**Seven-axis modular robot arm for research laboratories**

**Who and why**
- Robotics groups rebuild their arms often, and lose weeks when a joint fails.
- They need an arm that comes apart joint by joint, on site, and goes together again in another order or length.

**What it must do**
- Payload 2 kg, its centre up to 50 mm from the tool face, held at full reach. Most work is nearer in.
- Reach at least 900 mm from the shoulder axis to the tool face.
- Every joint at least 50°/s. Turning joints at least 150° either way, bending joints 90°.
- Play at the tool face under 1 mm.
- One person changes a joint within 10 minutes with hand tools.
- If power fails or the stop button is pressed, the arm holds itself without help from software.

**Limits**
- Mass at most 18 kg with its foot; two people carry it.
- Floor pad 250 × 210 mm.
- Indoors, 10 to 35 °C. No grease may drip on the work, and no cable may run outside the arm.

**It must fit**
- Floor: four M8 threads on a 160 mm square, and two 6 mm dowels midway along two opposite sides.
- Tool: ISO 9409-1-50-4-M6.
- Supply and controller: an existing cabinet, 48 V and 500 W, joined by one lead near the floor.

**Volume and cost**
- 10 arms a year.
- Build cost at most €25,000 an arm; tooling at most €5,000 in all.

**Maker**
- A small robotics firm with sheet-metal work, printers, lathes, electronics assembly, welding, machining centres and a grinder; foundries, moulders, platers, gear and motor makers supply it.

## Design

**What the load asks of each joint**

1. The worst case is the arm level, with 2 kg held 50 mm beyond the tool face. I set 424 mm from shoulder to elbow, 415 to the wrist and 201 to the face: 1,040 mm in all.
   - The payload alone gives 2 × 9.81 × 1.09 = 21 Nm at the shoulder, 13 at the elbow and 5 at the wrist.
   - With the arm's own weight I estimate 73, 31 and 7.1 Nm, and in motion 77 Nm at the shoulder and 35 at the elbow.

**Three sizes of drive**

2. Seven equal drives would be simplest. But the bought pieces of a shoulder drive weigh 0.86 kg, against 0.28 kg for a wrist drive. Three large ones at J5 to J7 would add 0.577 × 9.81 × (0.58 + 0.84 + 0.98) = 13.6 Nm, and take the shoulder past its rated 75 Nm. So there are three sizes, and the two largest share the pieces round their shafts.

3. A planetary gear costs less, but 5 arcminutes of play at one joint moves the face by 1.5 mm. I choose strain wave gears.

| Joints | Gear | Rated / peak, Nm | Motor, Nm | Motor load at rated | Brake at joint, Nm | Speed |
|---|---|---|---|---|---|---|
| J1, J2 | 25, 160:1 | 75 / 123 | 1.1 | 71% | 128 | 60°/s |
| J3, J4 | 20, 160:1 | 34 / 64 | 0.5 | 71% | 56 | 75°/s |
| J5 to J7 | 14, 100:1 | 7.7 / 19 | 0.15 | 86% | 15 | 90°/s |

   The motor load takes an efficiency of 0.6: 75 / 160 / 0.6 = 0.78 Nm. The brakes are spring-applied and hold at least 1.7 times the static load.

4. One crossed roller bearing carries each output (80, 60 or 50 mm bore), because two spaced bearings would lengthen every joint. Its outer ring must be nipped without dishing the clamp ring. So the ring has a 0.06 mm gap under its foot, then lands on the case. The screws that mount the drive also close this gap. At the shoulder, eight M3 at 2 Nm clamp about 3.3 kN each, and friction holds 8 × 3.3 × 0.15 × 51 = 200 Nm, against a peak of 123.

5. Everything round the axis is hollow. A wire tube screwed to the output runs back through the rotor shaft, so the harness passes inside. Its rear end carries the output's encoder ring, next to the motor's. One board reads both, and no encoder needs a cable.

**Joints that stay in line**

6. Setting the forearm beside the upper arm would be easy to build, but steps the links about 90 mm sideways and loads the roll joint even when the arm is straight. A fork needs a second bearing and a cheek across the motor end. I use two half barrels side by side. Each has a foot that reaches over the centre line, so the links stay in line. At the shoulder the feet meet at about 113°, just past the 110° range.

**A coupling that one person can undo**

7. A bolted flange at eight stations means dozens of screws and separate plugs. A pilot with a key needs play, and 0.05 mm at 30 mm radius becomes 1.7 mm at the tool. So each coupling has twelve face teeth, which seat on both flanks, and one threaded collar that draws them shut. Ten blind-mate contacts close in the same movement.
   - 10 Nm on the greased collar clamps with about 1 kN and keeps the teeth shut against 17 Nm of tilt.
   - The three lowest collars take 80 Nm, good for 136 Nm of tilt. The elbow's two take 40, and the last three take 12, by hand.
   - Two unevenly spaced guide pins keep the thread from starting if the halves are clocked wrongly.
   - Unscrewing a collar jacks the halves apart.

**Ten arms a year: cut, don't cast**

8. The pitch joints have six different half barrels, ten of each a year. Patterns and fixtures would use up the tooling budget, so they are milled from 6061 billet.

9. Roll housings, shells, flanges and collars are turned from 6061 bar or tube. That asks for round shapes, and holes along or across the axis. At the shoulder's peak torque the column's 1.5 mm wall sees 123,000 / (π × 46.25² × 1.5) = 12 MPa in bending.

10. Coupling sockets and plugs, output hubs and ring nuts are 7075; the tool adapter is 6061. Rotor shafts are 42CrMo4 with ground journals. Aluminium is anodised, with its fits masked.

11. The foot is 216 × 184 × 10 mm, milled from plate and pocketed underneath.

**Wiring and stopping**

12. One 5 mm harness carries a motor rail, a logic rail, a stop rail, the return and a data pair. The stop rail alone feeds brakes and gate drivers. Opening it drops every brake, whatever the software does. The same board serves all seven joints.

13. Bought: motors, gears, bearings, brakes, encoder rings and readers, connectors, seals, pins and screws.

**Making**
- Mill the teeth of each coupling socket and plug in one set-up with its dowel hole, so that any plug fits any socket.
- Face each clamp ring to suit its own bearing and case; the two stay together.
- Press each dowel into one piece, with play in the other.

**Assembly**
1. Bond the stator into the case and the rotor onto its shaft; lower in the shaft with its bearings and end plate.
2. Fit the brake, encoder hub, shaft seal, circular spline and wave generator.
3. Build hub, output bearing, ring nut and flexspline aside, then lower them in.
4. Screw in the wire tube; fit the board and clamp ring. In a roll joint, plug both harnesses into the board now, while it lies open.
5. Screw the drive into its housing; add the column head, flange and shell, or yoke. J7 needs none of them.
6. Fit the coupling halves over their contact inserts. Caps go on last.
7. Screw the base adapter, with its inlet, to the foot from below, and fit its socket. Bolt down the foot, then couple J1 to J7 and the tool adapter in turn, and lock each collar as it is tightened.

For service, board, wire tube and encoder hub unscrew and the output lifts off, so gear, brake and bearings come out with no bond broken.

**Check against the brief**
- Payload at full reach: not shown yet. By estimate, holding takes 73 of 75 Nm rated at the shoulder, 31 of 34 at the elbow and 7.1 of 7.7 at the wrist. The shoulder's margin is under 3% and the others' under a tenth, so the links must be weighed, and lightened if they take a joint past rated. In motion the shoulder's 77 and the elbow's 35 Nm exceed rated but not peak, so the average torque over a work cycle must be worked out; heating is to be tested.
- Reach: met, 1,040 mm against 900.
- Another order or length: one coupling fits all eight stations, but each new order must be worked out against its drives' rated torque.
- Speed: 60 to 90°/s by gearing. At 60°/s the large motor turns at 1,600 rpm and makes about 40 V of the 48; to be tested under load.
- Travel: met, ±170° for turning joints, and ±110°, ±120° and ±100° for bending joints, against 150° and 90°.
- Play under 1 mm: to be tested.
- Joint change in 10 minutes: to be tested.
- Holding without software: met by the stop rail and brakes, with 128, 56 and 15 Nm against 73, 31 and 7.1.
- Mass: met by estimate. The nominal figure is 14 kg, but my sum over the links is 15.8 kg, of 18 allowed; to be weighed.
- Floor pad, floor holes and tool face: met. The foot's 216 × 184 mm lies within 250 × 210, with four M8 clearance holes on a 160 mm square and 6 mm dowel holes midway; the tool face has four M6 on a 50 mm circle.
- Grease: lip seals at every drive, but none at the greased collars; both to be tested.
- Cables: met; only the cabinet's lead is outside, at one M12 inlet 19 mm above the floor.
- 500 W: all joints at rated torque and speed would ask about 470 W before motor losses, and the brakes 35 W more, so the controller must limit the joints; to be tested.
- Indoors, 10 to 35 °C: to be tested.
- Cost and tooling: not costed; bought pieces and machining must be priced against €25,000 an arm, and tooling against €5,000, before release. Bar and billet, shared drive pieces, one board and one coupling serve them.

Weak spots:
- The harness twists through ±170° on a short free length, about 80 mm at J7, so it is a wear part. Its life is open: it must be tested, and a change interval set.
- There is no torque sensor; torque is estimated from current and the two encoders.
- A new output bearing needs its clamp ring fitted again.
- Below the elbow and the wrist, the foot is narrower than the collar, so the collar jacks against one side of it only. To mend this, the foot's round end must reach about 42 mm from the coupling's axis, as at the shoulder, not 36. The foot must get no wider, or the feet would meet within the joint's range.

design.py (build123d, millimetres) builds the pieces and their assembly, and ends with product, the parts list, where each made piece names the folder of its shop programs. Its other words: bodies: what moves as one, the first standing still; joins: how the copies of a body hold; joints: a tree, each at 0 in the pose drawn; couples: gears, screws, belts and cables; cables: drawn only; order: each copy with the way it comes from, and how far; show: about six seconds of the product at work; stands: false if it is held, hung or bolted down; mounted: what a wall, door or bench holds; yearly: how many are made in a year; spec: the ratings, loads, sizes and flows of such a product; drives: what moves each axis; tools: tool points with their payload; tolerances: datums, sizes and fits that matter, by piece. Part 1 of 3:

FILE: design.py
"""Seven-axis modular arm: four roll and three pitch modules, joined by one quick coupling with face teeth and a collar."""

import math
from dataclasses import dataclass
from functools import cache

from build123d import *


# ---------------------------------------------------------------- the arm
SHOULDER_HEIGHT = 285
UPPER_ARM = 424  # shoulder axis to elbow axis
FOREARM = 415  # elbow axis to wrist axis
POSE = (-48, -16, -36, 22, -6, 82, -6)  # J1 to J7, from the straight upright arm
RANGE = (170, 110, 170, 120, 170, 100, 170)  # either way
PAYLOAD_KG = 2  # with its centre up to 50 from the face

# ---------------------------------------------------------------- fits and threads
SLIP = 0.03  # off the shaft of a pilot
HUB_PLAY = 0.1  # off an output hub, where it centres an anodised link
HARD_COAT = 0.02  # more off a wire tube, where it is hard anodised for its seal and must still pass its bearing
BOND = 0.04  # play of a bonded seat
TIGHT, DOWEL_PLAY = 0.02, 0.04  # a dowel's hole is reamed this much under in the piece that keeps it, and this much over in the piece that it clocks
DOWEL_D, DOWEL_L, DOWEL_SUNK, DOWEL_DEPTH = 4, 10, 6, 6.6  # clocks a coupling half on its module, and a link on its hub
JOURNAL_FIT = 0.01  # interference of a ball bearing's turning ring
FINE_PITCH = 0.75  # of the threads on rotor shaft and wire tube
CLIP_T, CLIP_GROOVE, CLIP_GAP = 1, 1.1, 20  # spiral retaining rings: thickness, width of their grooves, degrees between their ends
SEAL_FIT, SEAL_LIP = 0.2, 0.4  # a lip seal's outside over its seat, and its lip under its track
EASE = 0.25  # edge of a bought piece that sits in a turned corner
LEAD = 0.4  # lead-in chamfer
PITCH = {2.5: 0.45, 3: 0.5, 4: 0.7, 5: 0.8, 6: 1.0, 12: 1.0}
CLEAR = {2.5: 2.9, 3: 3.4, 4: 4.5, 5: 5.5, 8: 9.0}
SUNK_HEAD = {3: 6.72, 5: 11.2}  # ISO 10642
DRILL_POINT = 140

# ---------------------------------------------------------------- coupling; z = 0 is the face of the lower module
COUPLING_H = 20
COLLAR_D, COLLAR_FOOT, COLLAR_TOP, COLLAR_EDGE = 88, 1.5, 19, 1.5
# As the halves come together, pilot and guide pins enter first (7 apart), then the thread bites (5.2), then the contacts meet (3.6),
# and last the teeth seat on both flanks. Clocked wrongly, the pins keep the thread from starting
COLLAR_THREAD, COLLAR_PITCH, COLLAR_THREAD_Z = 80, 1.5, (5, 10)
COLLAR_RELIEF_D, COLLAR_SKIRT_D = 80.6, 81
# Each 10 N m on the greased collar clamps with 1 kN, and keeps the teeth shut against 17 N m of tilt. The three lowest collars take 80 N m
# from a pin spanner and the two at the elbow 40; the wrist's two and the tool's take 12, by hand. Then the lock screw is set
SPANNER_HOLE, SPANNER_HOLES, SPANNER_Z = 5.1, 6, 12.75  # for a hook spanner with a 5 mm pin
LOCK_L, LOCK_Z, LOCK_ANGLE = 4, 7.5, 90  # an M4 set screw with a brass tip bears on the socket's thread
MATING_Z, TEETH, TOOTH_FLANK = 11.5, 12, 30  # face teeth: pitch plane, number, lean of a flank from the axis; they centre the halves and carry torque without play
TOOTH_TIP, TOOTH_ROOT, TOOTH_BORE, TOOTH_D = 0.9, 1.1, 67, 78  # from the pitch plane; the ring that they bear on
SOCKET_NECK_D, SOCKET_NECK_H = 70, 2.5
PILOT_D, PILOT_PLAY, PILOT_TIP_Z, PLUG_BORE = 60, 0.15, 5, 57  # the pilot only guides
PLUG_FLANGE_TOP, PLUG_NECK_D = 15.5, 73
FLANGE_FLOOR, FLANGE_PCD, FLANGE_SCREWS = 4, 44, 6
HEAVY_ANGLES = (30, 150, 210, 330)  # four more screws from the base to the upper arm: ten hold 145 N m by friction, six hold 87
SOCKET_DOWEL_ANGLE, PLUG_DOWEL_ANGLE = 270, 90
SPIGOT_D, SPIGOT_H = 34, 2  # centres a flange on its module
GUIDE_D, GUIDE_L, GUIDE_SUNK, GUIDE_HOLE, GUIDE_MOUTH = 4, 14, 6.8, 4.2, 4.8  # they carry no load
GUIDE_PCD, GUIDE_ANGLES = 66, (30, 180)  # on two teeth of the socket; uneven, so that it couples one way only
INSERT_D, INSERT_PITCH, INSERT_RIM_D, INSERT_HOLLOW, INSERT_PLAY = 28, 1, 31, 5, 0.1  # its rim passes a module's opening
INSERT_NUT_D, INSERT_NUT_T, KEY_D, KEY_AT = 34, 3, 3, (0, 13.8)
CONTACT_D, CONTACT_L, CONTACT_PCD, CONTACTS = 2, 4, 16, 10

# ---------------------------------------------------------------- tool face: ISO 9409-1-50-4-M6
TOOL_FACE_Z, TOOL_NECK_Z, TOOL_D, TOOL_RECESS_D = 33, 26, 63, 31.5  # the face stands clear of the grips
TOOL_PCD, TOOL_SCREWS, TOOL_PIN_D, TOOL_GUIDE_ROOM = 50, 4, 6, 0.5
TOOL_COLLAR_TOP, GRIP_Z, GRIPS = 22.5, 18.5, 3
TOOL_CLIP_Z, TOOL_CLIP_BORE, TOOL_CLIP_D = 23.5, 71, 78  # a retaining ring keeps the collar, which jacks the adapter out against it
GRIP_D, GRIP_L, GRIP_STEM_D, GRIP_STEM_L, GRIP_ROUND, GRIP_FLOOR = 20, 25, 11, 6, 6, 6

# ---------------------------------------------------------------- foot
FOOT_W, FOOT_L, FOOT_T, FOOT_CORNER = 216, 184, 10, 6
FOOT_BOLTS, FOOT_DOWEL_D = 160, 6  # four M8 on a square, and two dowels
FOOT_POCKETS = [(x, 0, 50, 132) for x in (-77, 77)] + [(0, y, 92, 22) for y in (-62, 62)]  # underneath: x, y, width, length
FOOT_POCKET_DEPTH, FOOT_POCKET_R, FOOT_WELL_D = 7.5, 8.5, 60
BASE_D, BASE_H = 96, 18
BASE_SPIGOT_D, BASE_HOLLOW, BASE_PCD, BASE_SCREWS, FOOT_RECESS = 68, 64, 82, 6, 2.5
INLET_THREAD, INLET_FLAT, INLET_TAPPED, INLET_STUB, INLET_SLEEVE, INLET_PINS = 12, 46.5, 10, 8, 10, 8

# ---------------------------------------------------------------- common to all drives
BEARING_W, BEARING_RISE = 8, 16  # crossed roller bearing: width, outside less bore
# A clamp ring nips that bearing's outer ring and then lands on the case, so that the screws that mount the drive tighten on solid metal.
# Its foot or its step is faced to suit its own bearing, so that the nip holds within 0.01
CLAMP_NIP, CLAMP_PLAY = 0.06, 0.1  # gap under its foot before the screws are tightened; play of its register on the bearing
BALL_W = 4  # width of the 67 series
WEB, WASHER_T = 6, 0.7  # case wall between gear and motor; wave washer as fitted
FRONT_Z, BOSS_WALL = -8.5, 2  # the front rotor bearing starts here, in a boss under that wall and behind the shaft seal
CASE_DOWEL_D, CASE_DOWEL_L, CASE_DOWEL_Z, CASE_DOWEL_DEPTH = 3, 28, -4.5, 5.5  # one pin through the case clocks it in its housing, and the clamp ring on it
PLATE_T, PLATE_SPIGOT, RIM_T, CAN_WALL = 4, 1.5, 6, 2.5
PLATE_SCREWS, BRAKE_SCREWS, BRAKE_SCREW_START, BRAKE_GRIP = 3, 3, 30, 7.5
NUT_T, NUT_PITCH, NUT_RELIEF, NUT_NOTCH_D, NUT_NOTCHES = 3.5, 1, 1.5, 4, 4
LOCK_RING_T, LOCK_RING_PITCH, LOCK_RING_SLOT = 3, 0.5, (2, 1)  # clamps the rear rotor bearing in the end plate; its spanner slot: wide, deep
LOCK_RING_RELIEF = (-0.4, 0.6)  # under its thread in the end plate, from the bearing's face
FLAT = 0.5  # depth of the rotor shaft's flats
TUBE_OUT, TUBE_NUT_T, LINER_WALL = 3.5, 2.5, 0.25
SEAL_H, SEAL_RISE, TUBE_SEAL_H, TUBE_SEAL_RISE = 3, 6, 2, 3  # width; outside less shaft
STOP_L, STOP_OUT = 14, 4
FLEX_SCREWS, HUB_GROOVE_DEPTH = 9, 4
OUTPUT_WEB, OUTPUT_PILOT = 5, 2  # what is screwed to a hub
# Each encoder ring has a master track of 32 pole pairs and a nonius track of 31 inside it; its reader lies midway between the two
POLE_PAIRS = 32
POLE_WIDTH, TRACK_GAP = {"output": 1.28, "motor": 2}, {"output": 3.6, "motor": 4}  # of the iC-MU and the iC-MU200
READER_R = {name: POLE_PAIRS * width / math.pi - TRACK_GAP[name] / 2 for name, width in POLE_WIDTH.items()}
READER_ANGLE, READER_W, READER_H = {"output": 270, "motor": 315}, {"output": 5, "motor": 7}, 1
MOTOR_RING, OUTPUT_RING_D, RING_T, OUTPUT_RING_T = (30, 45), 29, 2.5, 1.5
ENCODER_ROOM = 7  # brake to board
LEAD_NOTCH_W = 5
BOARD_D, BOARD_BORE, BOARD_T, BOARD_NOTCH_R = 64, 8, 1.6, 3
BOARD_PCD, BOARD_ANGLES, BOARD_HOLE = 55, (45, 150, 300), 2.7
BUS_SOCKET, BUS_MOUTH, BUS_ASIDE = (24, 7.5, 4.6), 16, 2  # with its plug: wide, deep, high; mouth from the axis; middle off the axis
LEAD_SOCKET_R, LEAD_SOCKET_W, LEAD_SOCKET_H = 27.5, 5, 12
MOTOR_ANGLE, BRAKE_ANGLE = 180, 90
HARNESS_D, HARNESS_BEND, HARNESS_LIFT, HARNESS_OVER = 5, 15, 2.3, 11  # heights over the board: at a plug, and where it crosses
CORE_D, CORE_BEND, CORE_ROW = 1.3, 4.5, 18  # single cores, fanned out to a plug's row of pins
CLIP_D, CLIP_H, CLIP_BARB = 9.5, 2.5, 0.8  # grips the twisting harness in the board's bore, 11 clear of the sockets' mouths

# ---------------------------------------------------------------- housings
WALL, FLOOR = 2, 6
SEAM = 1  # gap between a module's two halves
SHELL_WALL, SHELL_LAP, SHELL_SCREWS, FLANGE_LIP, FLANGE_RIM = 1.5, 14, 6, 3, 4.5
SHELL_DOWEL_L, SHELL_DOWEL_ANGLE = SHELL_WALL + FLANGE_RIM, 180
CAP_T, CAP_SKIN, CAP_EDGE = 3, 1.5, 1
PRY_W, PRY_DEPTH = 8, 1.2  # two notches in the barrel's end, to lever the cap off
CAP_LAP, CAP_WALL, CAP_SCREW_Z, CAP_SCREWS = 10.5, 3, 4.5, 3
CORD, GROOVE_DEPTH, GROOVE_Z = 1.5, 1.2, (7, 9.2)  # O-rings are squeezed by a fifth; a cap's lies behind its screws
WAIST_R, SADDLE_LAND, SADDLE_ARC = 12.5, 5, 80
WAY_D, WAY_Z, SLEEVE_FROM = 7, 2, 15  # the cable way slants from a foot through its saddle, clear of all that turns
SOLE_POCKET_D, SOLE_POCKET_R, SOLE_POCKET_ANGLES, SOLE_SKIN = 10, 29, range(135, 420, 30), 3  # under the coupling
FOOT_TAPPED = 7.2


@dataclass(eq=False)
class Drive:
    """One size of drive. z = 0 is the face that it is mounted by, and the output looks to +z."""

    name: str
    gear: int  # size of the strain wave set
    ratio: int
    spline: tuple  # circular spline: outside, height, screw circle, screw length, screws
    cup: tuple  # flexspline: outside, height, boss, boss height, bore, room round it
    flex: tuple  # its screws: circle, size, length
    screws: int  # that mount it
    bore: int  # of the crossed roller bearing
    seat_z: float  # where that bearing starts
    clamp_t: float
    mount_l: int
    stop_d: int
    hub: tuple  # output face: screw circle, recess, screws, width of its lightening groove
    stator: tuple  # outside, stack, end turns, bore
    shaft: tuple  # journal, its bearing's outside, that bearing's name
    tube: tuple  # outside, bore, its bearing's outside, that bearing's name
    brake: tuple  # outside, length, N m
    case_pilot: int
    torque: tuple  # motor, joint rated, joint peak (N m), degrees a second
    grams: dict

    def __post_init__(s):
        s.spline_d, s.spline_h, s.spline_pcd, s.spline_screw, s.spline_screws = s.spline
        s.cup_d, s.cup_h, s.boss_d, s.boss_h, s.boss_bore, s.cup_room = s.cup
        s.flex_pcd, s.flex_m, s.flex_screw = s.flex
        s.hub_pcd, s.hub_recess, s.hub_screws, s.hub_groove = s.hub
        s.stator_d, s.stack, s.end_turn, s.stator_bore = s.stator
        s.journal, s.journal_seat, s.ball = s.shaft
        s.tube_d, s.tube_bore, s.tube_seat, s.tube_ball = s.tube
        s.brake_d, s.brake_l, s.brake_nm = s.brake
        # output side
        s.race_d, s.track_d, s.nut_thread = s.bore + BEARING_RISE, s.bore + 5, s.bore - 2
        s.seal_d, s.mount_pcd, s.case_d = s.track_d + SEAL_RISE, s.race_d + 6, s.race_d + 12
        s.race_top = s.seat_z + BEARING_W
        s.case_top, s.clamp_top = s.race_top - 1.5, s.race_top + s.clamp_t
        s.stop_z, s.lug_top = s.clamp_top + 0.5 + s.stop_d / 2, s.clamp_top + s.stop_d
        s.lug_w, s.ledge, s.hub_groove_d = s.stop_d + 1, s.mount_l - s.clamp_top, (s.boss_d + s.hub_recess) / 2
        s.hub_face = s.clamp_top + s.stop_d + 3
        s.hub_floor = s.cup_h + s.flex_screw - s.boss_h
        s.output_z, s.tube_top = s.hub_face - OUTPUT_PILOT, s.hub_floor + TUBE_OUT
        s.start, s.hub_start = 90 - 180 / s.screws, 90 - 180 / s.hub_screws  # no screw lies on the y axis
        # motor side
        s.core_z = -WEB - 1 - s.end_turn
        s.winding_end = s.core_z - s.stack - s.end_turn
        s.can_end = s.winding_end - 1 - PLATE_SPIGOT
        s.plate_pcd, s.plate_d, s.plate_z = s.stator_d + 6, s.stator_d + 12, s.can_end - PLATE_T
        s.plate_front, s.lock_thread = s.can_end + PLATE_SPIGOT, s.journal_seat + 2
        s.end_d, s.rotor_seat, s.shaft_bore = s.journal - 1, s.journal + 3, s.tube_d + 1
        s.wave_top, s.clip_bore, s.tube_seal_z = s.spline_h - 1.7, s.end_d - 0.8, s.core_z - 4
        s.brake_pcd, s.brake_end = s.brake_d - 7, s.plate_z - s.brake_l
        s.board_z = s.brake_end - ENCODER_ROOM
        s.board_top = s.board_z - BOARD_T
        s.lead_r = s.stator_d / 2 - 3.5
        s.tail = round(15 - s.board_top)  # mounting face to the bottom of a roll housing


# All three sizes. Rated and peak are the gear's limits for average and repeated torque; at an efficiency of 0.6 the rated torque
# takes 71%, 71% and 86% of what the motors give for good. The brakes hold 128, 56 and 15 N m at the joint
LARGE = Drive("Large", 25, 160, spline=(85, 7, 75, 12, 12), cup=(63.5, 17, 40, 3, 20, 72), flex=(30, 5, 10), screws=8,
              bore=80, seat_z=14, clamp_t=5, mount_l=35, stop_d=5, hub=(73, 64, 8, 10), stator=(70, 18, 4, 43),
              shaft=(20, 27, "6704"), tube=(15, 12.5, 21, "6702"), brake=(48, 18, 0.8), case_pilot=88, torque=(1.1, 75, 123, 60),
              grams=dict(spline=125, flex=35, wave=80, stator=255, rotor=85, brake=150, disc=20, race=110))
MEDIUM = Drive("Medium", 20, 160, spline=(70, 6, 62, 12, 12), cup=(51, 14, 32, 3, 16, 53), flex=(24, 4, 10), screws=8,
               bore=60, seat_z=14, clamp_t=5, mount_l=35, stop_d=4, hub=(54, 46, 6, 6), stator=(60, 13, 3.5, 35),
               shaft=(20, 27, "6704"), tube=(15, 12.5, 21, "6702"), brake=(48, 13, 0.35), case_pilot=76, torque=(0.5, 34, 64, 75),
               grams=dict(spline=70, flex=20, wave=40, stator=160, rotor=40, brake=100, disc=15, race=90))
SMALL = Drive("Small", 14, 100, spline=(50, 4.5, 44, 10, 6), cup=(36, 11, 23, 2, 11, 38), flex=(17, 3, 10), screws=6,
              bore=50, seat_z=11.5, clamp_t=4.5, mount_l=30, stop_d=3, hub=(FLANGE_PCD, SPIGOT_D, FLANGE_SCREWS, 5), stator=(50, 6, 3, 29),
              shaft=(15, 21, "6702"), tube=(10, 7.5, 15, "6700"), brake=(39, 13, 0.15), case_pilot=66, torque=(0.15, 7.7, 19, 90),
              grams=dict(spline=32, flex=9, wave=19, stator=60, rotor=15, brake=60, disc=8, race=80))
DRIVES = (LARGE, MEDIUM, SMALL)


@dataclass(eq=False)
class Pitch:
    """The two half barrels of a pitch module. z runs from the link's centre line to the cap; the foot looks to -y."""

    name: str
    drive: Drive
    d: int
    length: int  # over both caps
    reach: int  # axis to the face of the foot
    foot_r: int
    foot_t: int
    saddle: tuple  # z where it ends at the barrel, and at the foot's corners
    way_angle: int  # of the cable way, from the barrel's axis
    hollows: tuple  # two holes that lighten the saddle from its inner end: x, y, diameter, depth

    def __post_init__(p):
        p.r, p.bore, p.end = p.d / 2, p.d - 2 * WALL, p.length / 2 - CAP_T
        p.waist_y = p.foot_t - p.reach + WAIST_R + 1
        p.waist_x = math.sqrt((p.r + WAIST_R) ** 2 - p.waist_y**2)
        p.corner_r = math.ceil(math.hypot(p.foot_r, p.reach)) + 1
        p.way = Pos(0, -p.reach, WAY_Z) * Rot(-p.way_angle, 0, 0)  # its z runs up the cable way
        p.way_end = round((p.reach - p.bore / 2 + 1) / math.sin(math.radians(p.way_angle)))


SHOULDER = Pitch("Shoulder", LARGE, d=118, length=164, reach=76, foot_r=42, foot_t=12, saddle=(62, 34), way_angle=24, hollows=(31.5, -57.5, 11, 48))
ELBOW = Pitch("Elbow", MEDIUM, d=94, length=164, reach=78, foot_r=36, foot_t=14, saddle=(69, 44), way_angle=42, hollows=(11.5, -56.8, 13, 56))
WRIST = Pitch("Wrist", SMALL, d=84, length=128, reach=56, foot_r=36, foot_t=10, saddle=(50, 32), way_angle=24, hollows=(25.5, -40.5, 9, 40))


@dataclass(eq=False)
class Roll:
    """The outside of a roll module, in the frame of its drive."""

    drive: Drive
    d: int  # housing at the drive
    low_d: int  # housing at the coupling
    wall: float  # of the housing
    shell_d: int
    top: float  # the face for the next coupling


BASE_TOP = FOOT_T + BASE_H
COLUMN = Roll(LARGE, LARGE.case_d, 94, SHELL_WALL, 94, SHOULDER_HEIGHT - BASE_TOP - 2 * COUPLING_H - LARGE.tail - SHOULDER.reach)
UPPER = Roll(MEDIUM, 92, 88, WALL, 92, UPPER_ARM - SHOULDER.reach - 2 * COUPLING_H - MEDIUM.tail - ELBOW.reach)
FORE = Roll(SMALL, 84, 84, SHELL_WALL, 88, FOREARM - ELBOW.reach - 2 * COUPLING_H - SMALL.tail - WRIST.reach)


# ================================================================ sketches and hole shapes
def chamfered(*corners):
    """A half section from corners (diameter, z), or (diameter, z, chamfer), as points (radius, z)."""
    points = [Vector(c[0] / 2, c[1]) for c in corners]
    out = []
    for k, (corner, here) in enumerate(zip(corners, points)):
        sides = (points[k - 1], points[(k + 1) % len(points)])
        out += [here + (side - here).normalized() * corner[2] for side in sides] if len(corner) > 2 else [here]
    return [(round(p.X, 4), round(p.Y, 4)) for p in out]


def half_section(points):
    with BuildSketch(Plane.XZ) as section:
        with BuildLine():
            Polyline(*points, close=True)
        make_face()
    return section.sketch


def ring_section(bore, outside, z0, z1, *ease):
    return half_section(chamfered((bore, z0, *ease), (outside, z0, *ease), (outside, z1, *ease), (bore, z1, *ease)))


def mouth(d, z, inward):
    """Two corners, in rising z: the lead-in of a bore that runs from z toward inward (1 or -1)."""
    return [(d + 2 * LEAD, z), (d, z + inward * LEAD)][::inward]


def polar(r, angle):
    return r * math.cos(math.radians(angle)), r * math.sin(math.radians(angle))


def circle_of(pcd, count, start=0):
    return [polar(pcd / 2, start + k * 360 / count) for k in range(count)]


def radial(r, angle, z):
    """A place on a cylinder, with its z pointing outward."""
    return Rot(0, 0, angle) * Pos(r, 0, z) * Rot(0, 90, 0)


def drilled_depth(m, tapped):
    return round(tapped + 2 * PITCH[m], 1)


def point_of(d):
    return d / 2 / math.tan(math.radians(DRILL_POINT / 2))


@cache
def blind_hole(d, depth):
    with BuildPart() as hole:
        revolve(half_section(chamfered((0, 0), (d, 0), (d, -depth), (0, -depth - point_of(d)))), Axis.Z)
    return hole.part


@cache
def tapped_hole(m, tapped):
    """A blind thread, with the tap drill's hole and point below it."""
    core, depth = m - PITCH[m], drilled_depth(m, tapped)
    with BuildPart() as hole:
        revolve(half_section(chamfered((0, 0), (m, 0), (m, -tapped), (core, -tapped), (core, -depth), (0, -depth - point_of(core)))), Axis.Z)
    return hole.part


@cache
def through_hole(d, depth, sunk_d=None):
    """A hole from z = 0 down, countersunk at 90 degrees if sunk_d is given."""
    mouth = [(sunk_d, 0), (d, (d - sunk_d) / 2)] if sunk_d else [(d, 0)]
    with BuildPart() as hole:
        revolve(half_section(chamfered((0, 0), *mouth, (d, -depth), (0, -depth))), Axis.Z)
    return hole.part


def on_face(z, points, up=True):
    """Places for holes in the face at z, which looks up or down."""
    return Locations(*[Pos(x, y, z) * Rot(0 if up else 180, 0, 0) for x, y in points])


FLANGE_HOLES = circle_of(FLANGE_PCD, FLANGE_SCREWS)
HEAVY_HOLES = FLANGE_HOLES + [polar(FLANGE_PCD / 2, a) for a in HEAVY_ANGLES]
SOCKET_DOWEL, PLUG_DOWEL = (polar(FLANGE_PCD / 2, a) for a in (SOCKET_DOWEL_ANGLE, PLUG_DOWEL_ANGLE))
GUIDE_HOLES = [polar(GUIDE_PCD / 2, a) for a in GUIDE_ANGLES]
BOARD_HOLES = [polar(BOARD_PCD / 2, a) for a in BOARD_ANGLES]
READER_AT = {name: polar(READER_R[name], angle) for name, angle in READER_ANGLE.items()}


def flange_holes(s):
    """The screws of a coupling half that passes on the torque of the drive s."""
    return HEAVY_HOLES if s is LARGE else FLANGE_HOLES


# ================================================================ foot and couplings
FOOT_DOWELS = [(0, -FOOT_BOLTS / 2), (0, FOOT_BOLTS / 2)]
BASE_HOLES, BASE_TAPPED, FLANGE_TAPPED = circle_of(BASE_PCD, BASE_SCREWS), 12, 9.5
BASE_POCKET_D, BASE_POCKETS = 10, [polar(40, a) for a in range(0, 360, 20) if a % 60 and abs(a - 90) > 20]  # between the screws, clear of the inlet


@cache
def make_foot():
    with BuildPart() as foot:
        with BuildSketch():
            RectangleRounded(FOOT_W, FOOT_L, FOOT_CORNER)
        extrude(amount=FOOT_T)
        with BuildSketch():
            for x, y, width, length in FOOT_POCKETS:
                with Locations((x, y)):
                    RectangleRounded(width, length, FOOT_POCKET_R)
        extrude(amount=FOOT_POCKET_DEPTH, mode=Mode.SUBTRACT)
        with Locations((0, 0, FOOT_T)):
            add(through_hole(BASE_SPIGOT_D, FOOT_RECESS, BASE_SPIGOT_D + 2 * LEAD), mode=Mode.SUBTRACT)
            Hole(FOOT_WELL_D / 2, FOOT_POCKET_DEPTH)
            with GridLocations(FOOT_BOLTS, FOOT_BOLTS, 2, 2):
                Hole(CLEAR[8] / 2)
            with Locations(*FOOT_DOWELS):
                Hole(FOOT_DOWEL_D / 2)
        with on_face(0, BASE_HOLES, up=False):
            add(through_hole(CLEAR[5], FOOT_T, SUNK_HEAD[5]), mode=Mode.SUBTRACT)
    return foot.part


def base_adapter_section():
    spigot = BASE_SPIGOT_D - SLIP
    return chamfered((BASE_HOLLOW, -SPIGOT_H), (spigot, -SPIGOT_H, LEAD), (spigot, 0), (BASE_D, 0, LEAD), (BASE_D, BASE_H, 1), (SPIGOT_D, BASE_H, LEAD),
                     (SPIGOT_D, BASE_H - FLOOR), (BASE_HOLLOW, BASE_H - FLOOR))


@cache
def make_base_adapter():
    with BuildPart() as adapter:
        revolve(half_section(base_adapter_section()), Axis.Z)
        with on_face(0, BASE_HOLES, up=False):
            add(tapped_hole(5, BASE_TAPPED), mode=Mode.SUBTRACT)
        with on_face(0, BASE_POCKETS, up=False):
            add(blind_hole(BASE_POCKET_D, BASE_TAPPED), mode=Mode.SUBTRACT)
        with on_face(BASE_H, HEAVY_HOLES):
            Hole(4 / 2, FLOOR)
        with on_face(BASE_H, [SOCKET_DOWEL]):
            Hole((DOWEL_D - TIGHT) / 2, FLOOR)
        with Locations(radial(INLET_FLAT, 90, BASE_H / 2)):
            Box(BASE_D, BASE_D, BASE_D, align=(Align.CENTER, Align.CENTER, Align.MIN), mode=Mode.SUBTRACT)
            add(through_hole(INLET_THREAD, INLET_TAPPED), mode=Mode.SUBTRACT)
            add(through_hole(INLET_THREAD - PITCH[INLET_THREAD], INLET_FLAT), mode=Mode.SUBTRACT)
    return adapter.part


SOCKET_TIP_Z, SOCKET_ROOT_Z, PLUG_TIP_Z, PLUG_ROOT_Z = MATING_Z + TOOTH_TIP, MATING_Z - TOOTH_ROOT, MATING_Z - TOOTH_TIP, MATING_Z + TOOTH_ROOT
GAP_ANGLE, FLANK_SLOPE = 180 / TEETH, math.tan(math.radians(TOOTH_FLANK))


@cache
def tooth_gap(inner):
    """One gap between face teeth, along +x from the radius inner, and down from the tips at z = 0. In the pitch plane its flanks point at the axis."""
    depth, beyond = TOOTH_TIP + TOOTH_ROOT, COLLAR_D / 4
    with BuildPart() as gap:
        with BuildSketch(Plane.YZ.rotated((0, 0, GAP_ANGLE / 2)).offset(inner)):
            Polygon((-beyond, 0), (-beyond, -depth), (-TOOTH_ROOT * FLANK_SLOPE, -depth), (TOOTH_TIP * FLANK_SLOPE, 0), align=None)
        extrude(amount=COLLAR_D / 2 - inner)
        mirror(about=Plane.XZ, mode=Mode.INTERSECT)
    return gap.part


def socket_section():
    spigot = SPIGOT_D - SLIP
    return chamfered((INSERT_D, 0, 0.3), (INSERT_RIM_D, 0), (INSERT_RIM_D, -SPIGOT_H), (spigot, -SPIGOT_H, LEAD), (spigot, 0), (SOCKET_NECK_D, 0), (SOCKET_NECK_D, SOCKET_NECK_H),
                     (COLLAR_THREAD, SOCKET_NECK_H, 1), (COLLAR_THREAD, SOCKET_ROOT_Z - 1.2), (TOOTH_D, SOCKET_ROOT_Z - 0.2), (TOOTH_D, SOCKET_TIP_Z, 0.3),
                     (PILOT_D, SOCKET_TIP_Z, LEAD), (PILOT_D, FLANGE_FLOOR), (INSERT_D, FLANGE_FLOOR))


@cache
def make_coupling_socket():
    with BuildPart() as socket:
        revolve(half_section(socket_section()), Axis.Z)
        with Locations((0, 0, SOCKET_TIP_Z)), PolarLocations(0, TEETH, GAP_ANGLE):
            add(tooth_gap(PILOT_D / 2 - 3), mode=Mode.SUBTRACT)
        with on_face(FLANGE_FLOOR, HEAVY_HOLES):
            Hole(CLEAR[4] / 2, FLANGE_FLOOR)
        with on_face(FLANGE_FLOOR, [SOCKET_DOWEL]):
            Hole((DOWEL_D + DOWEL_PLAY) / 2, FLANGE_FLOOR)
        with on_face(FLANGE_FLOOR, [KEY_AT]):
            Hole(KEY_D / 2, FLANGE_FLOOR)
        with on_face(SOCKET_TIP_Z, GUIDE_HOLES):
            add(blind_hole(GUIDE_D - TIGHT, GUIDE_SUNK + 0.6), mode=Mode.SUBTRACT)
    return socket.part


GUIDE_DEPTH = COUPLING_H - PLUG_ROOT_Z
PLUG_ROOF, PLUG_PILOT = COUPLING_H - FLANGE_FLOOR, PILOT_D - PILOT_PLAY


def plug_nose():
    """From the insert's seat, round the pilot and the flange that the collar draws down; as turned, before the teeth are milled."""
    return [(INSERT_D, COUPLING_H, 0.3), (INSERT_D, PLUG_ROOF), (PLUG_BORE, PLUG_ROOF), (PLUG_BORE, PILOT_TIP_Z), (PLUG_PILOT, PILOT_TIP_Z, 0.7), (PLUG_PILOT, PLUG_TIP_Z),
            (TOOTH_D, PLUG_TIP_Z, 0.3), (TOOTH_D, PLUG_FLANGE_TOP), (PLUG_NECK_D, PLUG_FLANGE_TOP)]


def toothed_plug(section):
    """What the plug and the tool adapter share. The band round the pilot is cut back to the roots, so that the cutter runs out."""
    with BuildPart() as plug:
        revolve(half_section(section), Axis.Z)
        revolve(ring_section(PLUG_PILOT, TOOTH_BORE, PLUG_TIP_Z, PLUG_ROOT_Z), Axis.Z, mode=Mode.SUBTRACT)
        with on_face(PLUG_TIP_Z, [(0, 0)], up=False), PolarLocations(0, TEETH):
            add(tooth_gap(PILOT_D / 2 + 1), mode=Mode.SUBTRACT)
        with on_face(PLUG_ROOT_Z, GUIDE_HOLES, up=False):
            add(through_hole(GUIDE_HOLE, GUIDE_DEPTH, GUIDE_MOUTH), mode=Mode.SUBTRACT)
        with on_face(COUPLING_H, [KEY_AT]):
            Hole(KEY_D / 2, FLANGE_FLOOR)
    return plug.part


def plug_section():
    spigot, top = SPIGOT_D - SLIP, COUPLING_H + SPIGOT_H
    return chamfered(*plug_nose(), (PLUG_NECK_D, COUPLING_H, LEAD), (spigot, COUPLING_H), (spigot, top, LEAD), (INSERT_RIM_D, top), (INSERT_RIM_D, COUPLING_H))


@cache
def make_coupling_plug():
    with BuildPart() as plug:
        add(toothed_plug(plug_section()))
        with on_face(COUPLING_H, HEAVY_HOLES):
            Hole(CLEAR[4] / 2, FLANGE_FLOOR)
        with on_face(COUPLING_H, [PLUG_DOWEL]):
            Hole((DOWEL_D + DOWEL_PLAY) / 2, FLANGE_FLOOR)
    return plug.part


TOOL_HOLES, TOOL_TAPPED, TOOL_PIN, TOOL_PIN_DEPTH = circle_of(TOOL_PCD, TOOL_SCREWS, 45), 11, (TOOL_PCD / 2, 0), 7


def tool_adapter_section():
    boss, groove_top = TOOL_D - SLIP, TOOL_CLIP_Z + CLIP_GROOVE
    return chamfered(*plug_nose(), (PLUG_NECK_D, TOOL_CLIP_Z), (TOOL_CLIP_BORE, TOOL_CLIP_Z), (TOOL_CLIP_BORE, groove_top), (PLUG_NECK_D, groove_top),
                     (PLUG_NECK_D, TOOL_NECK_Z, LEAD), (boss, TOOL_NECK_Z), (boss, TOOL_FACE_Z, LEAD), (TOOL_RECESS_D, TOOL_FACE_Z, LEAD), (TOOL_RECESS_D, COUPLING_H))


@cache
def make_tool_adapter():
    with BuildPart() as adapter:
        add(toothed_plug(tool_adapter_section()))
        with on_face(COUPLING_H, GUIDE_HOLES, up=False):
            add(blind_hole(GUIDE_HOLE, TOOL_GUIDE_ROOM), mode=Mode.SUBTRACT)
        with on_face(TOOL_FACE_Z, TOOL_HOLES):
            add(tapped_hole(6, TOOL_TAPPED), mode=Mode.SUBTRACT)
        with on_face(TOOL_FACE_Z, [TOOL_PIN]):
            add(blind_hole(TOOL_PIN_D, TOOL_PIN_DEPTH), mode=Mode.SUBTRACT)
    return adapter.part


COLLAR_LIP_D, COLLAR_WALL = PLUG_NECK_D + 0.4, (COLLAR_D - COLLAR_THREAD) / 2
SPANNER_ANGLES = [k * 360 / SPANNER_HOLES for k in range(SPANNER_HOLES)]


def collar_section(top=COLLAR_TOP):
    low, high = COLLAR_THREAD_Z
    return chamfered((COLLAR_THREAD, low), (COLLAR_SKIRT_D, low), (COLLAR_SKIRT_D, COLLAR_FOOT, LEAD), (COLLAR_D, COLLAR_FOOT, COLLAR_EDGE), (COLLAR_D, top, COLLAR_EDGE),
                     (COLLAR_LIP_D, top, LEAD), (COLLAR_LIP_D, PLUG_FLANGE_TOP), (COLLAR_RELIEF_D, PLUG_FLANGE_TOP), (COLLAR_RELIEF_D, high), (COLLAR_THREAD, high))


@cache
def make_collar():
    """Its rim is knurled for the hand, and drawn smooth."""
    with BuildPart() as collar:
        revolve(half_section(collar_section()), Axis.Z)
        with Locations(*[radial(COLLAR_D / 2, a, SPANNER_Z) for a in SPANNER_ANGLES]):
            Hole(SPANNER_HOLE / 2, COLLAR_WALL + 1)
        with Locations(radial(COLLAR_D / 2, LOCK_ANGLE, LOCK_Z)):
            Hole(4 / 2, COLLAR_WALL + 1)
    return collar.part


GRIP_ANGLES = [180 + k * 360 / GRIPS for k in range(GRIPS)]


@cache
def make_tool_collar():
    with BuildPart() as collar:
        revolve(half_section(collar_section(TOOL_COLLAR_TOP)), Axis.Z)
        with Locations(*[radial(COLLAR_D / 2, a, GRIP_Z) for a in GRIP_ANGLES], radial(COLLAR_D / 2, LOCK_ANGLE, LOCK_Z)):
            Hole(4 / 2, COLLAR_D / 4)
    return collar.part


GRIP_BORE = 8


def grip_section():
    flare = GRIP_STEM_L + (GRIP_D - GRIP_STEM_D)
    return chamfered((CLEAR[4], 0), (GRIP_STEM_D, 0), (GRIP_STEM_D, GRIP_STEM_L), (GRIP_D, flare), (GRIP_D, GRIP_L, GRIP_ROUND / 2),
                     (GRIP_BORE, GRIP_L), (GRIP_BORE, GRIP_FLOOR), (CLEAR[4], GRIP_FLOOR))


@cache
def make_collar_grip():
    with BuildPart() as grip:
        revolve(half_section(grip_section()), Axis.Z)
    return grip.part


@cache
def make_insert(pins):
    """Blind-mate contact insert, keyed, and mounted from behind; z = 0 is the floor of its flange, and the contacts look to +z."""
    back, front, nose = -FLANGE_FLOOR - SPIGOT_H, COUPLING_H / 2 - FLANGE_FLOOR - 0.2, INSERT_D - 3
    rim, shank = INSERT_RIM_D - 2 * INSERT_PLAY, INSERT_D - INSERT_PLAY
    with BuildPart() as insert:
        revolve(half_section(chamfered((0, back + INSERT_HOLLOW), (nose, back + INSERT_HOLLOW), (nose, back, 1.2), (rim, back), (rim, -FLANGE_FLOOR), (shank, -FLANGE_FLOOR),
                                       (shank, 0), (INSERT_D, 0), (INSERT_D, INSERT_NUT_T + 0.5, LEAD), (nose, INSERT_NUT_T + 0.5), (nose, front), (0, front))), Axis.Z)
        with on_face(-FLANGE_FLOOR, [KEY_AT]):
            Cylinder((KEY_D - INSERT_PLAY) / 2, FLANGE_FLOOR - 0.5, align=(Align.CENTER, Align.CENTER, Align.MIN))
        with on_face(front, circle_of(CONTACT_PCD, CONTACTS)):
            if pins:
                Cylinder(CONTACT_D / 2, CONTACT_L, align=(Align.CENTER, Align.CENTER, Align.MIN))
            else:
                Hole(CONTACT_D / 2 + 0.02, CONTACT_L + 0.5)
    return insert.part


@cache
def make_insert_nut():
    with BuildPart() as nut:
        revolve(ring_section(INSERT_D, INSERT_NUT_D, 0, INSERT_NUT_T), Axis.Z)
        with PolarLocations(INSERT_NUT_D / 2, NUT_NOTCHES):
            Hole(KEY_D / 2)
    return nut.part


@cache
def make_inlet():
    """M12 hybrid panel connector; z = 0 is the face that it seats on."""
    with BuildPart() as inlet:
        with BuildSketch():
            RegularPolygon(15 / 2, 6, major_radius=False, rotation=30)
        extrude(amount=4)
        revolve(ring_section(9, INLET_THREAD, 4, 15), Axis.Z)
        revolve(ring_section(7, INLET_THREAD, -INLET_STUB, 0), Axis.Z)
        with on_face(4, circle_of(5.5, INLET_PINS)):
            Cylinder(0.5, 8, align=(Align.CENTER, Align.CENTER, Align.MIN))
    return inlet.part


@cache
def make_inlet_sleeve():
    """Lines the hole behind the inlet."""
    hole = INLET_THREAD - PITCH[INLET_THREAD]
    with BuildPart() as sleeve:
        revolve(ring_section(hole - 2, hole - BOND, -INLET_STUB - INLET_SLEEVE, -INLET_STUB), Axis.Z)
    return sleeve.part


# ================================================================ the drive: made pieces
def mount_holes(s):
    return circle_of(s.mount_pcd, s.screws, s.start)


def spline_holes(s):
    return circle_of(s.spline_pcd, s.spline_screws, s.start)


def flex_holes(s):
    return circle_of(s.flex_pcd, FLEX_SCREWS)


def hub_holes(s):
    return circle_of(s.hub_pcd, s.hub_screws, s.hub_start)


def hub_dowel(s):
    return polar(s.hub_pcd / 2, SOCKET_DOWEL_ANGLE)


def case_dowel(s):
    return 0, s.mount_pcd / 2


def plate_holes(s):
    return circle_of(s.plate_pcd, PLATE_SCREWS)


def brake_holes(s):
    return circle_of(s.brake_pcd, BRAKE_SCREWS, BRAKE_SCREW_START)


def spline_tapped(s):
    """Depth of the circular spline's threads, or None where they run through the web."""
    return s.spline_screw - s.spline_h + 1 if s.spline_pcd > s.stator_d else None


def pilot_length(s):
    return 9.5 if spline_tapped(s) else WEB + 1


def turns_room(s):
    """The bore round the motor's end turns, and the outside of the bearing boss within them."""
    return s.stator_d - (3 if spline_tapped(s) else 1.5), s.journal_seat + 2 * BOSS_WALL


def drive_case_section(s):
    """As turned, before the room for the end turns is milled round the bearing boss."""
    pilot, pilot_z, can = s.case_pilot - SLIP, -pilot_length(s), s.stator_d + 2 * CAN_WALL
    seat, (turns, _), lip, lip_z = s.stator_d + BOND, turns_room(s), s.journal_seat - 2.5, FRONT_Z + BALL_W + WASHER_T
    pilot_mouth = [(s.spline_d, 3, LEAD), (s.seal_d, 3)] if s.seal_d > s.spline_d + 2 else [(s.spline_d, 2.5), (s.seal_d, 3.5)]
    return chamfered((s.race_d, s.case_top, LEAD), (s.case_d, s.case_top, LEAD), (s.case_d, 0, LEAD), (pilot, 0), (pilot, pilot_z, 1), (can, pilot_z),
                     (can, s.can_end + RIM_T), (s.plate_d, s.can_end + RIM_T), (s.plate_d, s.can_end, LEAD), (seat, s.can_end, LEAD), (seat, s.core_z),
                     (turns, s.core_z), (turns, FRONT_Z), (s.journal_seat, FRONT_Z, LEAD), (s.journal_seat, lip_z), (lip, lip_z), (lip, -SEAL_H),
                     (s.journal + SEAL_RISE, -SEAL_H), (s.journal + SEAL_RISE, 0, LEAD), (s.spline_d, 0), *pilot_mouth, (s.seal_d, s.seat_z), (s.race_d, s.seat_z))


@cache
def make_drive_case(s):
    turns, boss = turns_room(s)
    with BuildPart() as case:
        revolve(half_section(drive_case_section(s)), Axis.Z)
        revolve(ring_section(boss, turns, FRONT_Z, -WEB), Axis.Z, mode=Mode.SUBTRACT)
        with on_face(s.case_top, mount_holes(s)):
            Hole(CLEAR[3] / 2, s.case_top)
        with on_face(s.case_top, [case_dowel(s)]):
            Hole((CASE_DOWEL_D - TIGHT) / 2, s.case_top)
        with on_face(0, spline_holes(s)):
            add(tapped_hole(3, spline_tapped(s)) if spline_tapped(s) else through_hole(3, WEB), mode=Mode.SUBTRACT)
        with on_face(s.can_end, plate_holes(s), up=False):
            add(tapped_hole(3, RIM_T + 1), mode=Mode.SUBTRACT)
    return case.part


def clamp_ring_section(s):
    """As turned, before the top is milled down round the stop lug."""
    under, lip, lip_z = s.case_top + CLAMP_NIP, s.track_d + 1, s.race_top + 0.5 + SEAL_H
    return chamfered((s.race_d + CLAMP_PLAY, under, 0.3), (s.case_d, under, LEAD), (s.case_d, s.lug_top), (lip, s.lug_top), (lip, lip_z),
                     (s.seal_d, lip_z), (s.seal_d, s.race_top, 0.3), (s.race_d + CLAMP_PLAY, s.race_top))


@cache
def make_clamp_ring(s):
    with BuildPart() as ring:
        revolve(half_section(clamp_ring_section(s)), Axis.Z)
        with BuildSketch(Plane.XY.offset(s.clamp_top)):
            Circle(s.case_d)
            Rectangle(s.lug_w, s.case_d, align=(Align.CENTER, Align.MAX), mode=Mode.SUBTRACT)
        extrude(amount=s.stop_d, mode=Mode.SUBTRACT)
        with on_face(s.clamp_top, mount_holes(s)):
            Hole(CLEAR[3] / 2)
        with on_face(s.clamp_top, [case_dowel(s)]):
            Hole((CASE_DOWEL_D + DOWEL_PLAY) / 2)
    return ring.part


def output_hub_section(s):
    rim, track, relief = s.seat_z - NUT_T, s.track_d - HUB_PLAY, s.nut_thread - 1.5
    return chamfered((s.cup_room, rim), (s.nut_thread, rim, 0.7), (s.nut_thread, s.seat_z), (relief, s.seat_z), (relief, s.seat_z + NUT_RELIEF),
                     (s.bore, s.seat_z + NUT_RELIEF), (s.bore, s.race_top), (track, s.race_top), (track, s.hub_face, 0.5), (s.hub_recess, s.hub_face, LEAD),
                     (s.hub_recess, s.hub_floor), (s.tube_d, s.hub_floor), (s.tube_d, s.cup_h), (s.boss_d + SLIP, s.cup_h),
                     (s.boss_d + SLIP, s.cup_h - 1, 0.3), (s.cup_room, s.cup_h - 1))


@cache
def make_output_hub(s):
    with BuildPart() as hub:
        revolve(half_section(output_hub_section(s)), Axis.Z)
        revolve(ring_section(s.hub_groove_d - s.hub_groove, s.hub_groove_d + s.hub_groove, s.hub_floor - HUB_GROOVE_DEPTH, s.hub_floor), Axis.Z, mode=Mode.SUBTRACT)
        with on_face(s.hub_floor, flex_holes(s)):
            Hole(s.flex_m / 2, s.hub_floor - s.cup_h)
        with on_face(s.hub_face, hub_holes(s)):
            add(tapped_hole(4, FLANGE_TAPPED), mode=Mode.SUBTRACT)
        with on_face(s.hub_face, [hub_dowel(s)]):
            add(blind_hole(DOWEL_D - TIGHT, DOWEL_DEPTH), mode=Mode.SUBTRACT)
        with Locations(radial(s.track_d / 2, 90, s.stop_z)):
            Hole((s.stop_d - TIGHT) / 2, (s.track_d - s.hub_recess) / 2 + 1)
    return hub.part


def ring_nut_section(s):
    return chamfered((s.nut_thread, 0), (s.track_d, 0), (s.track_d, NUT_T, 0.3), (s.nut_thread, NUT_T))


def nut_notches(s):
    return circle_of(s.track_d + 1, NUT_NOTCHES)


@cache
def make_ring_nut(s):
    with BuildPart() as nut:
        revolve(half_section(ring_nut_section(s)), Axis.Z)
        with Locations(*nut_notches(s)):
            Hole(NUT_NOTCH_D / 2)
    return nut.part


def rear_bearing_z(s):
    return s.plate_front - BALL_W


def rear_journal(s):
    """From and to, in z; it ends inside the bearing, so that the brake's hub bears on the inner ring."""
    return rear_bearing_z(s) + 0.3, s.plate_front


def rotor_shaft_section(s):
    """A retaining ring keeps the wave generator on its front end; the encoder hub screws on the rear, and clamps the brake's hub and the rear bearing."""
    end, seat, collar, front = s.end_d - SLIP, s.rotor_seat - BOND, s.rotor_seat + 2, s.spline_h + 0.4
    rear, (journal_end, shoulder), step = s.brake_end + SHAFT_THREAD_Z[0], rear_journal(s), s.journal + 2
    journal, groove_top, seal, seal_top = s.journal + JOURNAL_FIT, s.wave_top + CLIP_GROOVE, s.tube_d + TUBE_SEAL_RISE, s.tube_seal_z + TUBE_SEAL_H
    return chamfered((s.shaft_bore, front), (end, front, 0.3), (end, groove_top), (s.clip_bore, groove_top), (s.clip_bore, s.wave_top), (end, s.wave_top),
                     (end, 0.5), (journal, 0.5), (journal, FRONT_Z), (step, FRONT_Z), (step, s.core_z + 1),
                     (collar, s.core_z + 1), (collar, s.core_z), (seat, s.core_z), (seat, s.core_z - s.stack - 1), (step, s.core_z - s.stack - 1.5), (step, shoulder),
                     (journal, shoulder), (journal, journal_end), (end, journal_end), (end, rear, LEAD), (s.shaft_bore, rear),
                     (s.shaft_bore, s.tube_seal_z), (seal, s.tube_seal_z), (seal, seal_top), (s.shaft_bore, seal_top))


def shaft_flats(s):
    """From and to, in z: one flat drives the brake disc, the other the wave generator."""
    return (s.brake_end, s.plate_z - 0.5), (0.5, s.spline_h + 1)


def beyond_flat(x, z):
    with BuildSketch(Plane.XY.offset(z)) as side:
        with Locations((x, 0)):
            Rectangle(2, 10, align=(Align.MIN, Align.CENTER))
    return side.sketch


@cache
def make_rotor_shaft(s):
    with BuildPart() as shaft:
        revolve(half_section(rotor_shaft_section(s)), Axis.Z)
        for z0, z1 in shaft_flats(s):
            extrude(beyond_flat(s.end_d / 2 - FLAT, z0), amount=z1 - z0, mode=Mode.SUBTRACT)
    return shaft.part


def plate_thread(s):
    return s.plate_front + LOCK_RING_RELIEF[1], s.plate_front + LOCK_RING_T


def end_plate_section(s):
    """Its bearing is the fixed one, and takes the wave generator's thrust both ways."""
    front, spigot, lip = s.plate_front, s.stator_d, s.journal_seat - 2.5
    boss, relief, relief_z, (low, top) = s.lock_thread + 3, s.lock_thread + 0.2, front + LOCK_RING_RELIEF[0], plate_thread(s)
    return chamfered((lip, s.plate_z), (s.plate_d, s.plate_z, LEAD), (s.plate_d, s.can_end), (spigot, s.can_end), (spigot, front, LEAD),
                     (boss, front), (boss, top, LEAD), (s.lock_thread, top), (s.lock_thread, low), (relief, low), (relief, relief_z),
                     (s.journal_seat, relief_z, LEAD), (s.journal_seat, rear_bearing_z(s)), (lip, rear_bearing_z(s)))


@cache
def make_end_plate(s):
    with BuildPart() as plate:
        revolve(half_section(end_plate_section(s)), Axis.Z)
        with Locations(*plate_holes(s)):
            Hole(CLEAR[3] / 2, -s.plate_z)
        with Locations(*brake_holes(s), *BOARD_HOLES):
            Hole(2.5 / 2, -s.plate_z)
        with BuildSketch(Plane.XY.offset(s.plate_z)):
            with Locations(polar(s.lead_r + 10, MOTOR_ANGLE)):
                SlotCenterToCenter(20, LEAD_NOTCH_W, rotation=MOTOR_ANGLE)
        extrude(amount=PLATE_T + PLATE_SPIGOT, mode=Mode.SUBTRACT)
    return plate.part


def lock_ring_section(s):
    bore = s.journal_seat - 2
    return chamfered((bore, 0), (s.lock_thread, 0, LEAD), (s.lock_thread, LOCK_RING_T), (bore, LOCK_RING_T))


@cache
def make_lock_ring(s):
    width, depth = LOCK_RING_SLOT
    with BuildPart() as ring:
        revolve(half_section(lock_ring_section(s)), Axis.Z)
        with Locations((0, 0, LOCK_RING_T)):
            Box(2 * s.lock_thread, width, 2 * depth, mode=Mode.SUBTRACT)
    return ring.part


# From the brake's rear face: encoder hub, its thread and the shaft's; both rings' face, and the collar behind which the inner one sits
HUB_SLEEVE, HUB_FRONT, HUB_BACK, HUB_RIM, HUB_THREAD_Z, SHAFT_THREAD_Z = 8, -1, -3, -4.5, (1, 4.5), (1.5, 5.5)
RING_FACE, TUBE_COLLAR_T = HUB_BACK - RING_T, 0.6
HUB_PINS, HUB_PIN_D = circle_of(27, 2), 2.5  # for a face spanner


def encoder_hub_section(s):
    sleeve, ring, seat = s.end_d + 5, MOTOR_RING[1] + BOND, s.tube_seat - JOURNAL_FIT
    return chamfered((s.end_d, HUB_SLEEVE, 0.3), (sleeve, HUB_SLEEVE, 0.3), (sleeve, HUB_FRONT), (MOTOR_RING[1] + 2, HUB_FRONT), (MOTOR_RING[1] + 2, HUB_RIM),
                     (ring, HUB_RIM, 0.3), (ring, HUB_BACK), (seat, HUB_BACK, 0.3), (seat, HUB_BACK + BALL_W), (s.end_d, HUB_BACK + BALL_W))

@cache
def make_encoder_hub(s):
    with BuildPart() as hub:
        revolve(half_section(encoder_hub_section(s)), Axis.Z)
        with on_face(HUB_FRONT, HUB_PINS):
            Hole(HUB_PIN_D / 2, HUB_FRONT - HUB_BACK)
    return hub.part


def wire_tube_section(s):
    """It goes in from the rear with its encoder ring, screws into the output hub until the ring has its air gap, and is locked there by a nut."""
    tube, collar, rear = s.tube_d - SLIP, s.tube_d + 1.6, s.brake_end + RING_FACE
    seat, track, journal_top = rear + OUTPUT_RING_T, tube - HARD_COAT, s.brake_end + HUB_BACK + BALL_W + 1
    return chamfered((s.tube_bore, rear), (tube, rear), (tube, seat), (collar, seat), (collar, seat + TUBE_COLLAR_T), (tube, seat + TUBE_COLLAR_T),
                     (tube, journal_top), (track, journal_top + 0.5), (track, s.tube_top, 0.5), (s.tube_bore, s.tube_top))


def tube_thread(s):
    return s.cup_h - 2, s.tube_top


@cache
def make_wire_tube(s):
    with BuildPart() as tube:
        revolve(half_section(wire_tube_section(s)), Axis.Z)
    return tube.part


@cache
def make_driver_board():
    """The underside, z = 0, faces the encoder rings; so x is turned round against the drive's."""
    with BuildPart() as board:
        with BuildSketch():
            Circle(BOARD_D / 2)
            Circle(BOARD_BORE / 2, mode=Mode.SUBTRACT)
            with Locations((0, -BOARD_D / 2)):
                Circle(BOARD_NOTCH_R, mode=Mode.SUBTRACT)
            with Locations(*[(-x, y) for x, y in BOARD_HOLES]):
                Circle(BOARD_HOLE / 2, mode=Mode.SUBTRACT)
        extrude(amount=BOARD_T)
    return board.part


# ================================================================ the drive: bought pieces
@cache
def make_bearing_ring(bore, outside, width, outer):
    mid, gap = (bore + outside) / 2, (outside - bore) / 8
    with BuildPart() as ring:
        if outer:
            corners = (outside, 0, 0.2), (outside, width, 0.2), (mid + gap, width), (mid + gap, width / 2 + gap / 2 + 0.05), (mid + 2 * gap + 0.1, width / 2), (mid + gap, width / 2 - gap / 2 - 0.05), (mid + gap, 0)
        else:
            corners = (bore, 0, 0.2), (bore, width, 0.2), (mid - gap, width), (mid - gap, width / 2 + 1.5 * gap), (mid + 2 * gap, width / 2), (mid - gap, width / 2 - 1.5 * gap), (mid - gap, 0)
        revolve(half_section(chamfered(*corners)), Axis.Z)
    return ring.part


@cache
def make_circular_spline(s):
    """Its teeth, and those of the flexspline, are drawn as smooth rims."""
    with BuildPart() as spline:
        revolve(ring_section(s.cup_d + 1.1, s.spline_d - SLIP, 0, s.spline_h, EASE), Axis.Z)
        with Locations(*spline_holes(s)):
            Hole(CLEAR[3] / 2)
    return spline.part


@cache
def make_flexspline(s):
    inside, floor, under = s.cup_d - 1, s.cup_h - 1.5, s.cup_h - s.boss_h
    with BuildPart() as cup:
        revolve(half_section(chamfered((inside, 0.5), (s.cup_d + 1, 0.5), (s.cup_d + 1, s.spline_h), (s.cup_d, s.spline_h + 0.5), (s.cup_d, floor), (s.boss_d, floor), (s.boss_d, s.cup_h, EASE),
                                       (s.boss_bore, s.cup_h), (s.boss_bore, under), (s.boss_d, under), (s.boss_d + 1, floor - 0.5), (inside, floor - 0.5))), Axis.Z)
        with Locations(*flex_holes(s)):
            Hole(CLEAR[s.flex_m] / 2)
    return cup.part


@cache
def make_wave_generator(s):
    """The oval cam and its thin ball bearing, drawn round as one; it is ordered with this flat in its bore."""
    rim, top = s.cup_d - 1.1, s.spline_h - 0.5
    with BuildPart() as cam:
        revolve(half_section(chamfered((s.end_d, 0.5, EASE), (rim, 0.5, EASE), (rim, top, EASE), (rim - 10, top), (rim - 10, top - 1.5),
                                       (s.end_d + 6, top - 1.5), (s.end_d + 6, s.wave_top), (s.end_d, s.wave_top))), Axis.Z)
        extrude(beyond_flat(s.end_d / 2 - FLAT + SLIP / 2, 1), amount=s.wave_top - 1)
    return cam.part


@cache
def make_stator(s):
    with BuildPart() as stator:
        revolve(ring_section(s.stator_bore, s.stator_d, s.core_z - s.stack, s.core_z, EASE), Axis.Z)
        with BuildSketch(Plane.XY.offset(s.winding_end)):
            with PolarLocations((s.stator_bore + s.stator_d - 3) / 4, 12):
                RectangleRounded((s.stator_d - s.stator_bore - 8) / 2, s.stator_bore * 0.23, 2)
        extrude(amount=s.stack + 2 * s.end_turn)
    return stator.part


@cache
def make_rotor(s):
    with BuildPart() as rotor:
        revolve(ring_section(s.rotor_seat, s.stator_bore - 1, s.core_z - s.stack, s.core_z, EASE), Axis.Z)
        with PolarLocations(s.stator_bore / 2 - 1, 10):
            Box(2, 1, -4 * s.winding_end, mode=Mode.SUBTRACT)
    return rotor.part


DISC_Z = (2, 4)  # the friction disc, behind the end plate


@cache
def make_brake(s):
    """Coil, springs, armature and pressure plate as one body, drawn released."""
    bore, room = s.end_d + 7, s.brake_pcd - 4.5
    with BuildPart() as brake:
        revolve(half_section(chamfered((bore, s.plate_z), (s.brake_d, s.plate_z), (s.brake_d, s.brake_end, 0.5), (bore, s.brake_end), (bore, s.plate_z - DISC_Z[1] - 0.1),
                                       (room, s.plate_z - DISC_Z[1] - 0.1), (room, s.plate_z - DISC_Z[0] + 0.1), (bore, s.plate_z - DISC_Z[0] + 0.1))), Axis.Z)
        with on_face(s.brake_end, brake_holes(s), up=False):
            CounterBoreHole(CLEAR[2.5] / 2, 2.5, s.brake_l - BRAKE_GRIP, s.brake_l)
    return brake.part


@cache
def make_brake_disc(s):
    """The hub is clamped on the shaft's flat with its nose on the rear bearing's inner ring, and the disc floats on the hub; drawn as one."""
    hub, nose, rim, rear = s.end_d + 5, s.journal + 2, s.brake_pcd - 5.5, s.brake_end + HUB_SLEEVE
    with BuildPart() as disc:
        revolve(half_section(chamfered((s.end_d, rear_bearing_z(s), EASE), (nose, rear_bearing_z(s)), (nose, s.plate_z - 0.5),
                                       (hub, s.plate_z - 0.5), (hub, s.plate_z - DISC_Z[0]), (rim, s.plate_z - DISC_Z[0]),
                                       (rim, s.plate_z - DISC_Z[1]), (hub, s.plate_z - DISC_Z[1]), (hub, rear), (s.end_d, rear))), Axis.Z)
        extrude(beyond_flat(s.end_d / 2 - FLAT + SLIP, rear), amount=s.plate_z - 1 - rear)
    return disc.part


@cache
def make_motor_ring():
    with BuildPart() as ring:
        revolve(ring_section(*MOTOR_RING, RING_FACE, HUB_BACK, 0.2), Axis.Z)
    return ring.part


@cache
def make_output_ring(s):
    with BuildPart() as ring:
        revolve(ring_section(s.tube_d, OUTPUT_RING_D, RING_FACE, RING_FACE + OUTPUT_RING_T), Axis.Z)
    return ring.part


@cache
def make_retaining_ring(bore, outside):
    """A spiral ring, drawn as one open turn."""
    with BuildPart() as ring:
        revolve(ring_section(bore, outside, 0, CLIP_T), Axis.Z, 360 - CLIP_GAP)
    return ring.part


@cache
def make_tube_nut(s):
    with BuildPart() as nut:
        with BuildSketch():
            RegularPolygon(s.tube_d / 2 + 1, 6, major_radius=False)
            Circle(s.tube_d / 2, mode=Mode.SUBTRACT)
        extrude(amount=TUBE_NUT_T)
    return nut.part


@cache
def make_wave_washer(s):
    """Preloads the two rotor bearings; drawn flat, at the height that it is squeezed to."""
    with BuildPart() as washer:
        revolve(ring_section(s.journal_seat - 2.5, s.journal_seat - 0.3, 0, WASHER_T), Axis.Z)
    return washer.part


@cache
def make_lip_seal(track, seat):
    """The lip looks to -z, at the grease."""
    lip, outside = track - SEAL_LIP, seat + SEAL_FIT
    with BuildPart() as seal:
        revolve(half_section(chamfered((outside, 0), (outside, SEAL_H), (lip + 1.6, SEAL_H), (lip, 0.8), (lip + 2, 0.3), (lip + 2.8, SEAL_H - 1), (seat - 2, SEAL_H - 1), (seat - 2, 0))), Axis.Z)
    return seal.part


@cache
def make_tube_seal(s):
    """A soft lip ring with no case, which lies in a groove in the rotor shaft's bore and runs on the wire tube."""
    lip, outside = s.tube_d - SEAL_LIP, s.tube_d + TUBE_SEAL_RISE + SEAL_FIT
    with BuildPart() as seal:
        revolve(half_section(chamfered((outside, 0), (outside, TUBE_SEAL_H), (outside - 1.2, TUBE_SEAL_H), (outside - 1.6, 0.8), (lip + 0.8, TUBE_SEAL_H - 0.2),
                                       (lip, TUBE_SEAL_H - 0.5), (lip + 1.4, 0))), Axis.Z)
    return seal.part


@cache
def make_cable_bush(s):
    """A thin plastic liner with a collar, through the whole wire tube."""
    bore, outside, rear, top = s.tube_bore - 2 * LINER_WALL, s.tube_bore - BOND, s.brake_end + RING_FACE, s.tube_top
    with BuildPart() as bush:
        revolve(half_section(chamfered((bore, rear), (outside, rear), (outside, top), (s.tube_bore + 1, top), (s.tube_bore + 1, top + 0.8), (bore, top + 0.8, 0.5))), Axis.Z)
    return bush.part


STUD_L, STANDOFF_TAPPED = 3.5, 6
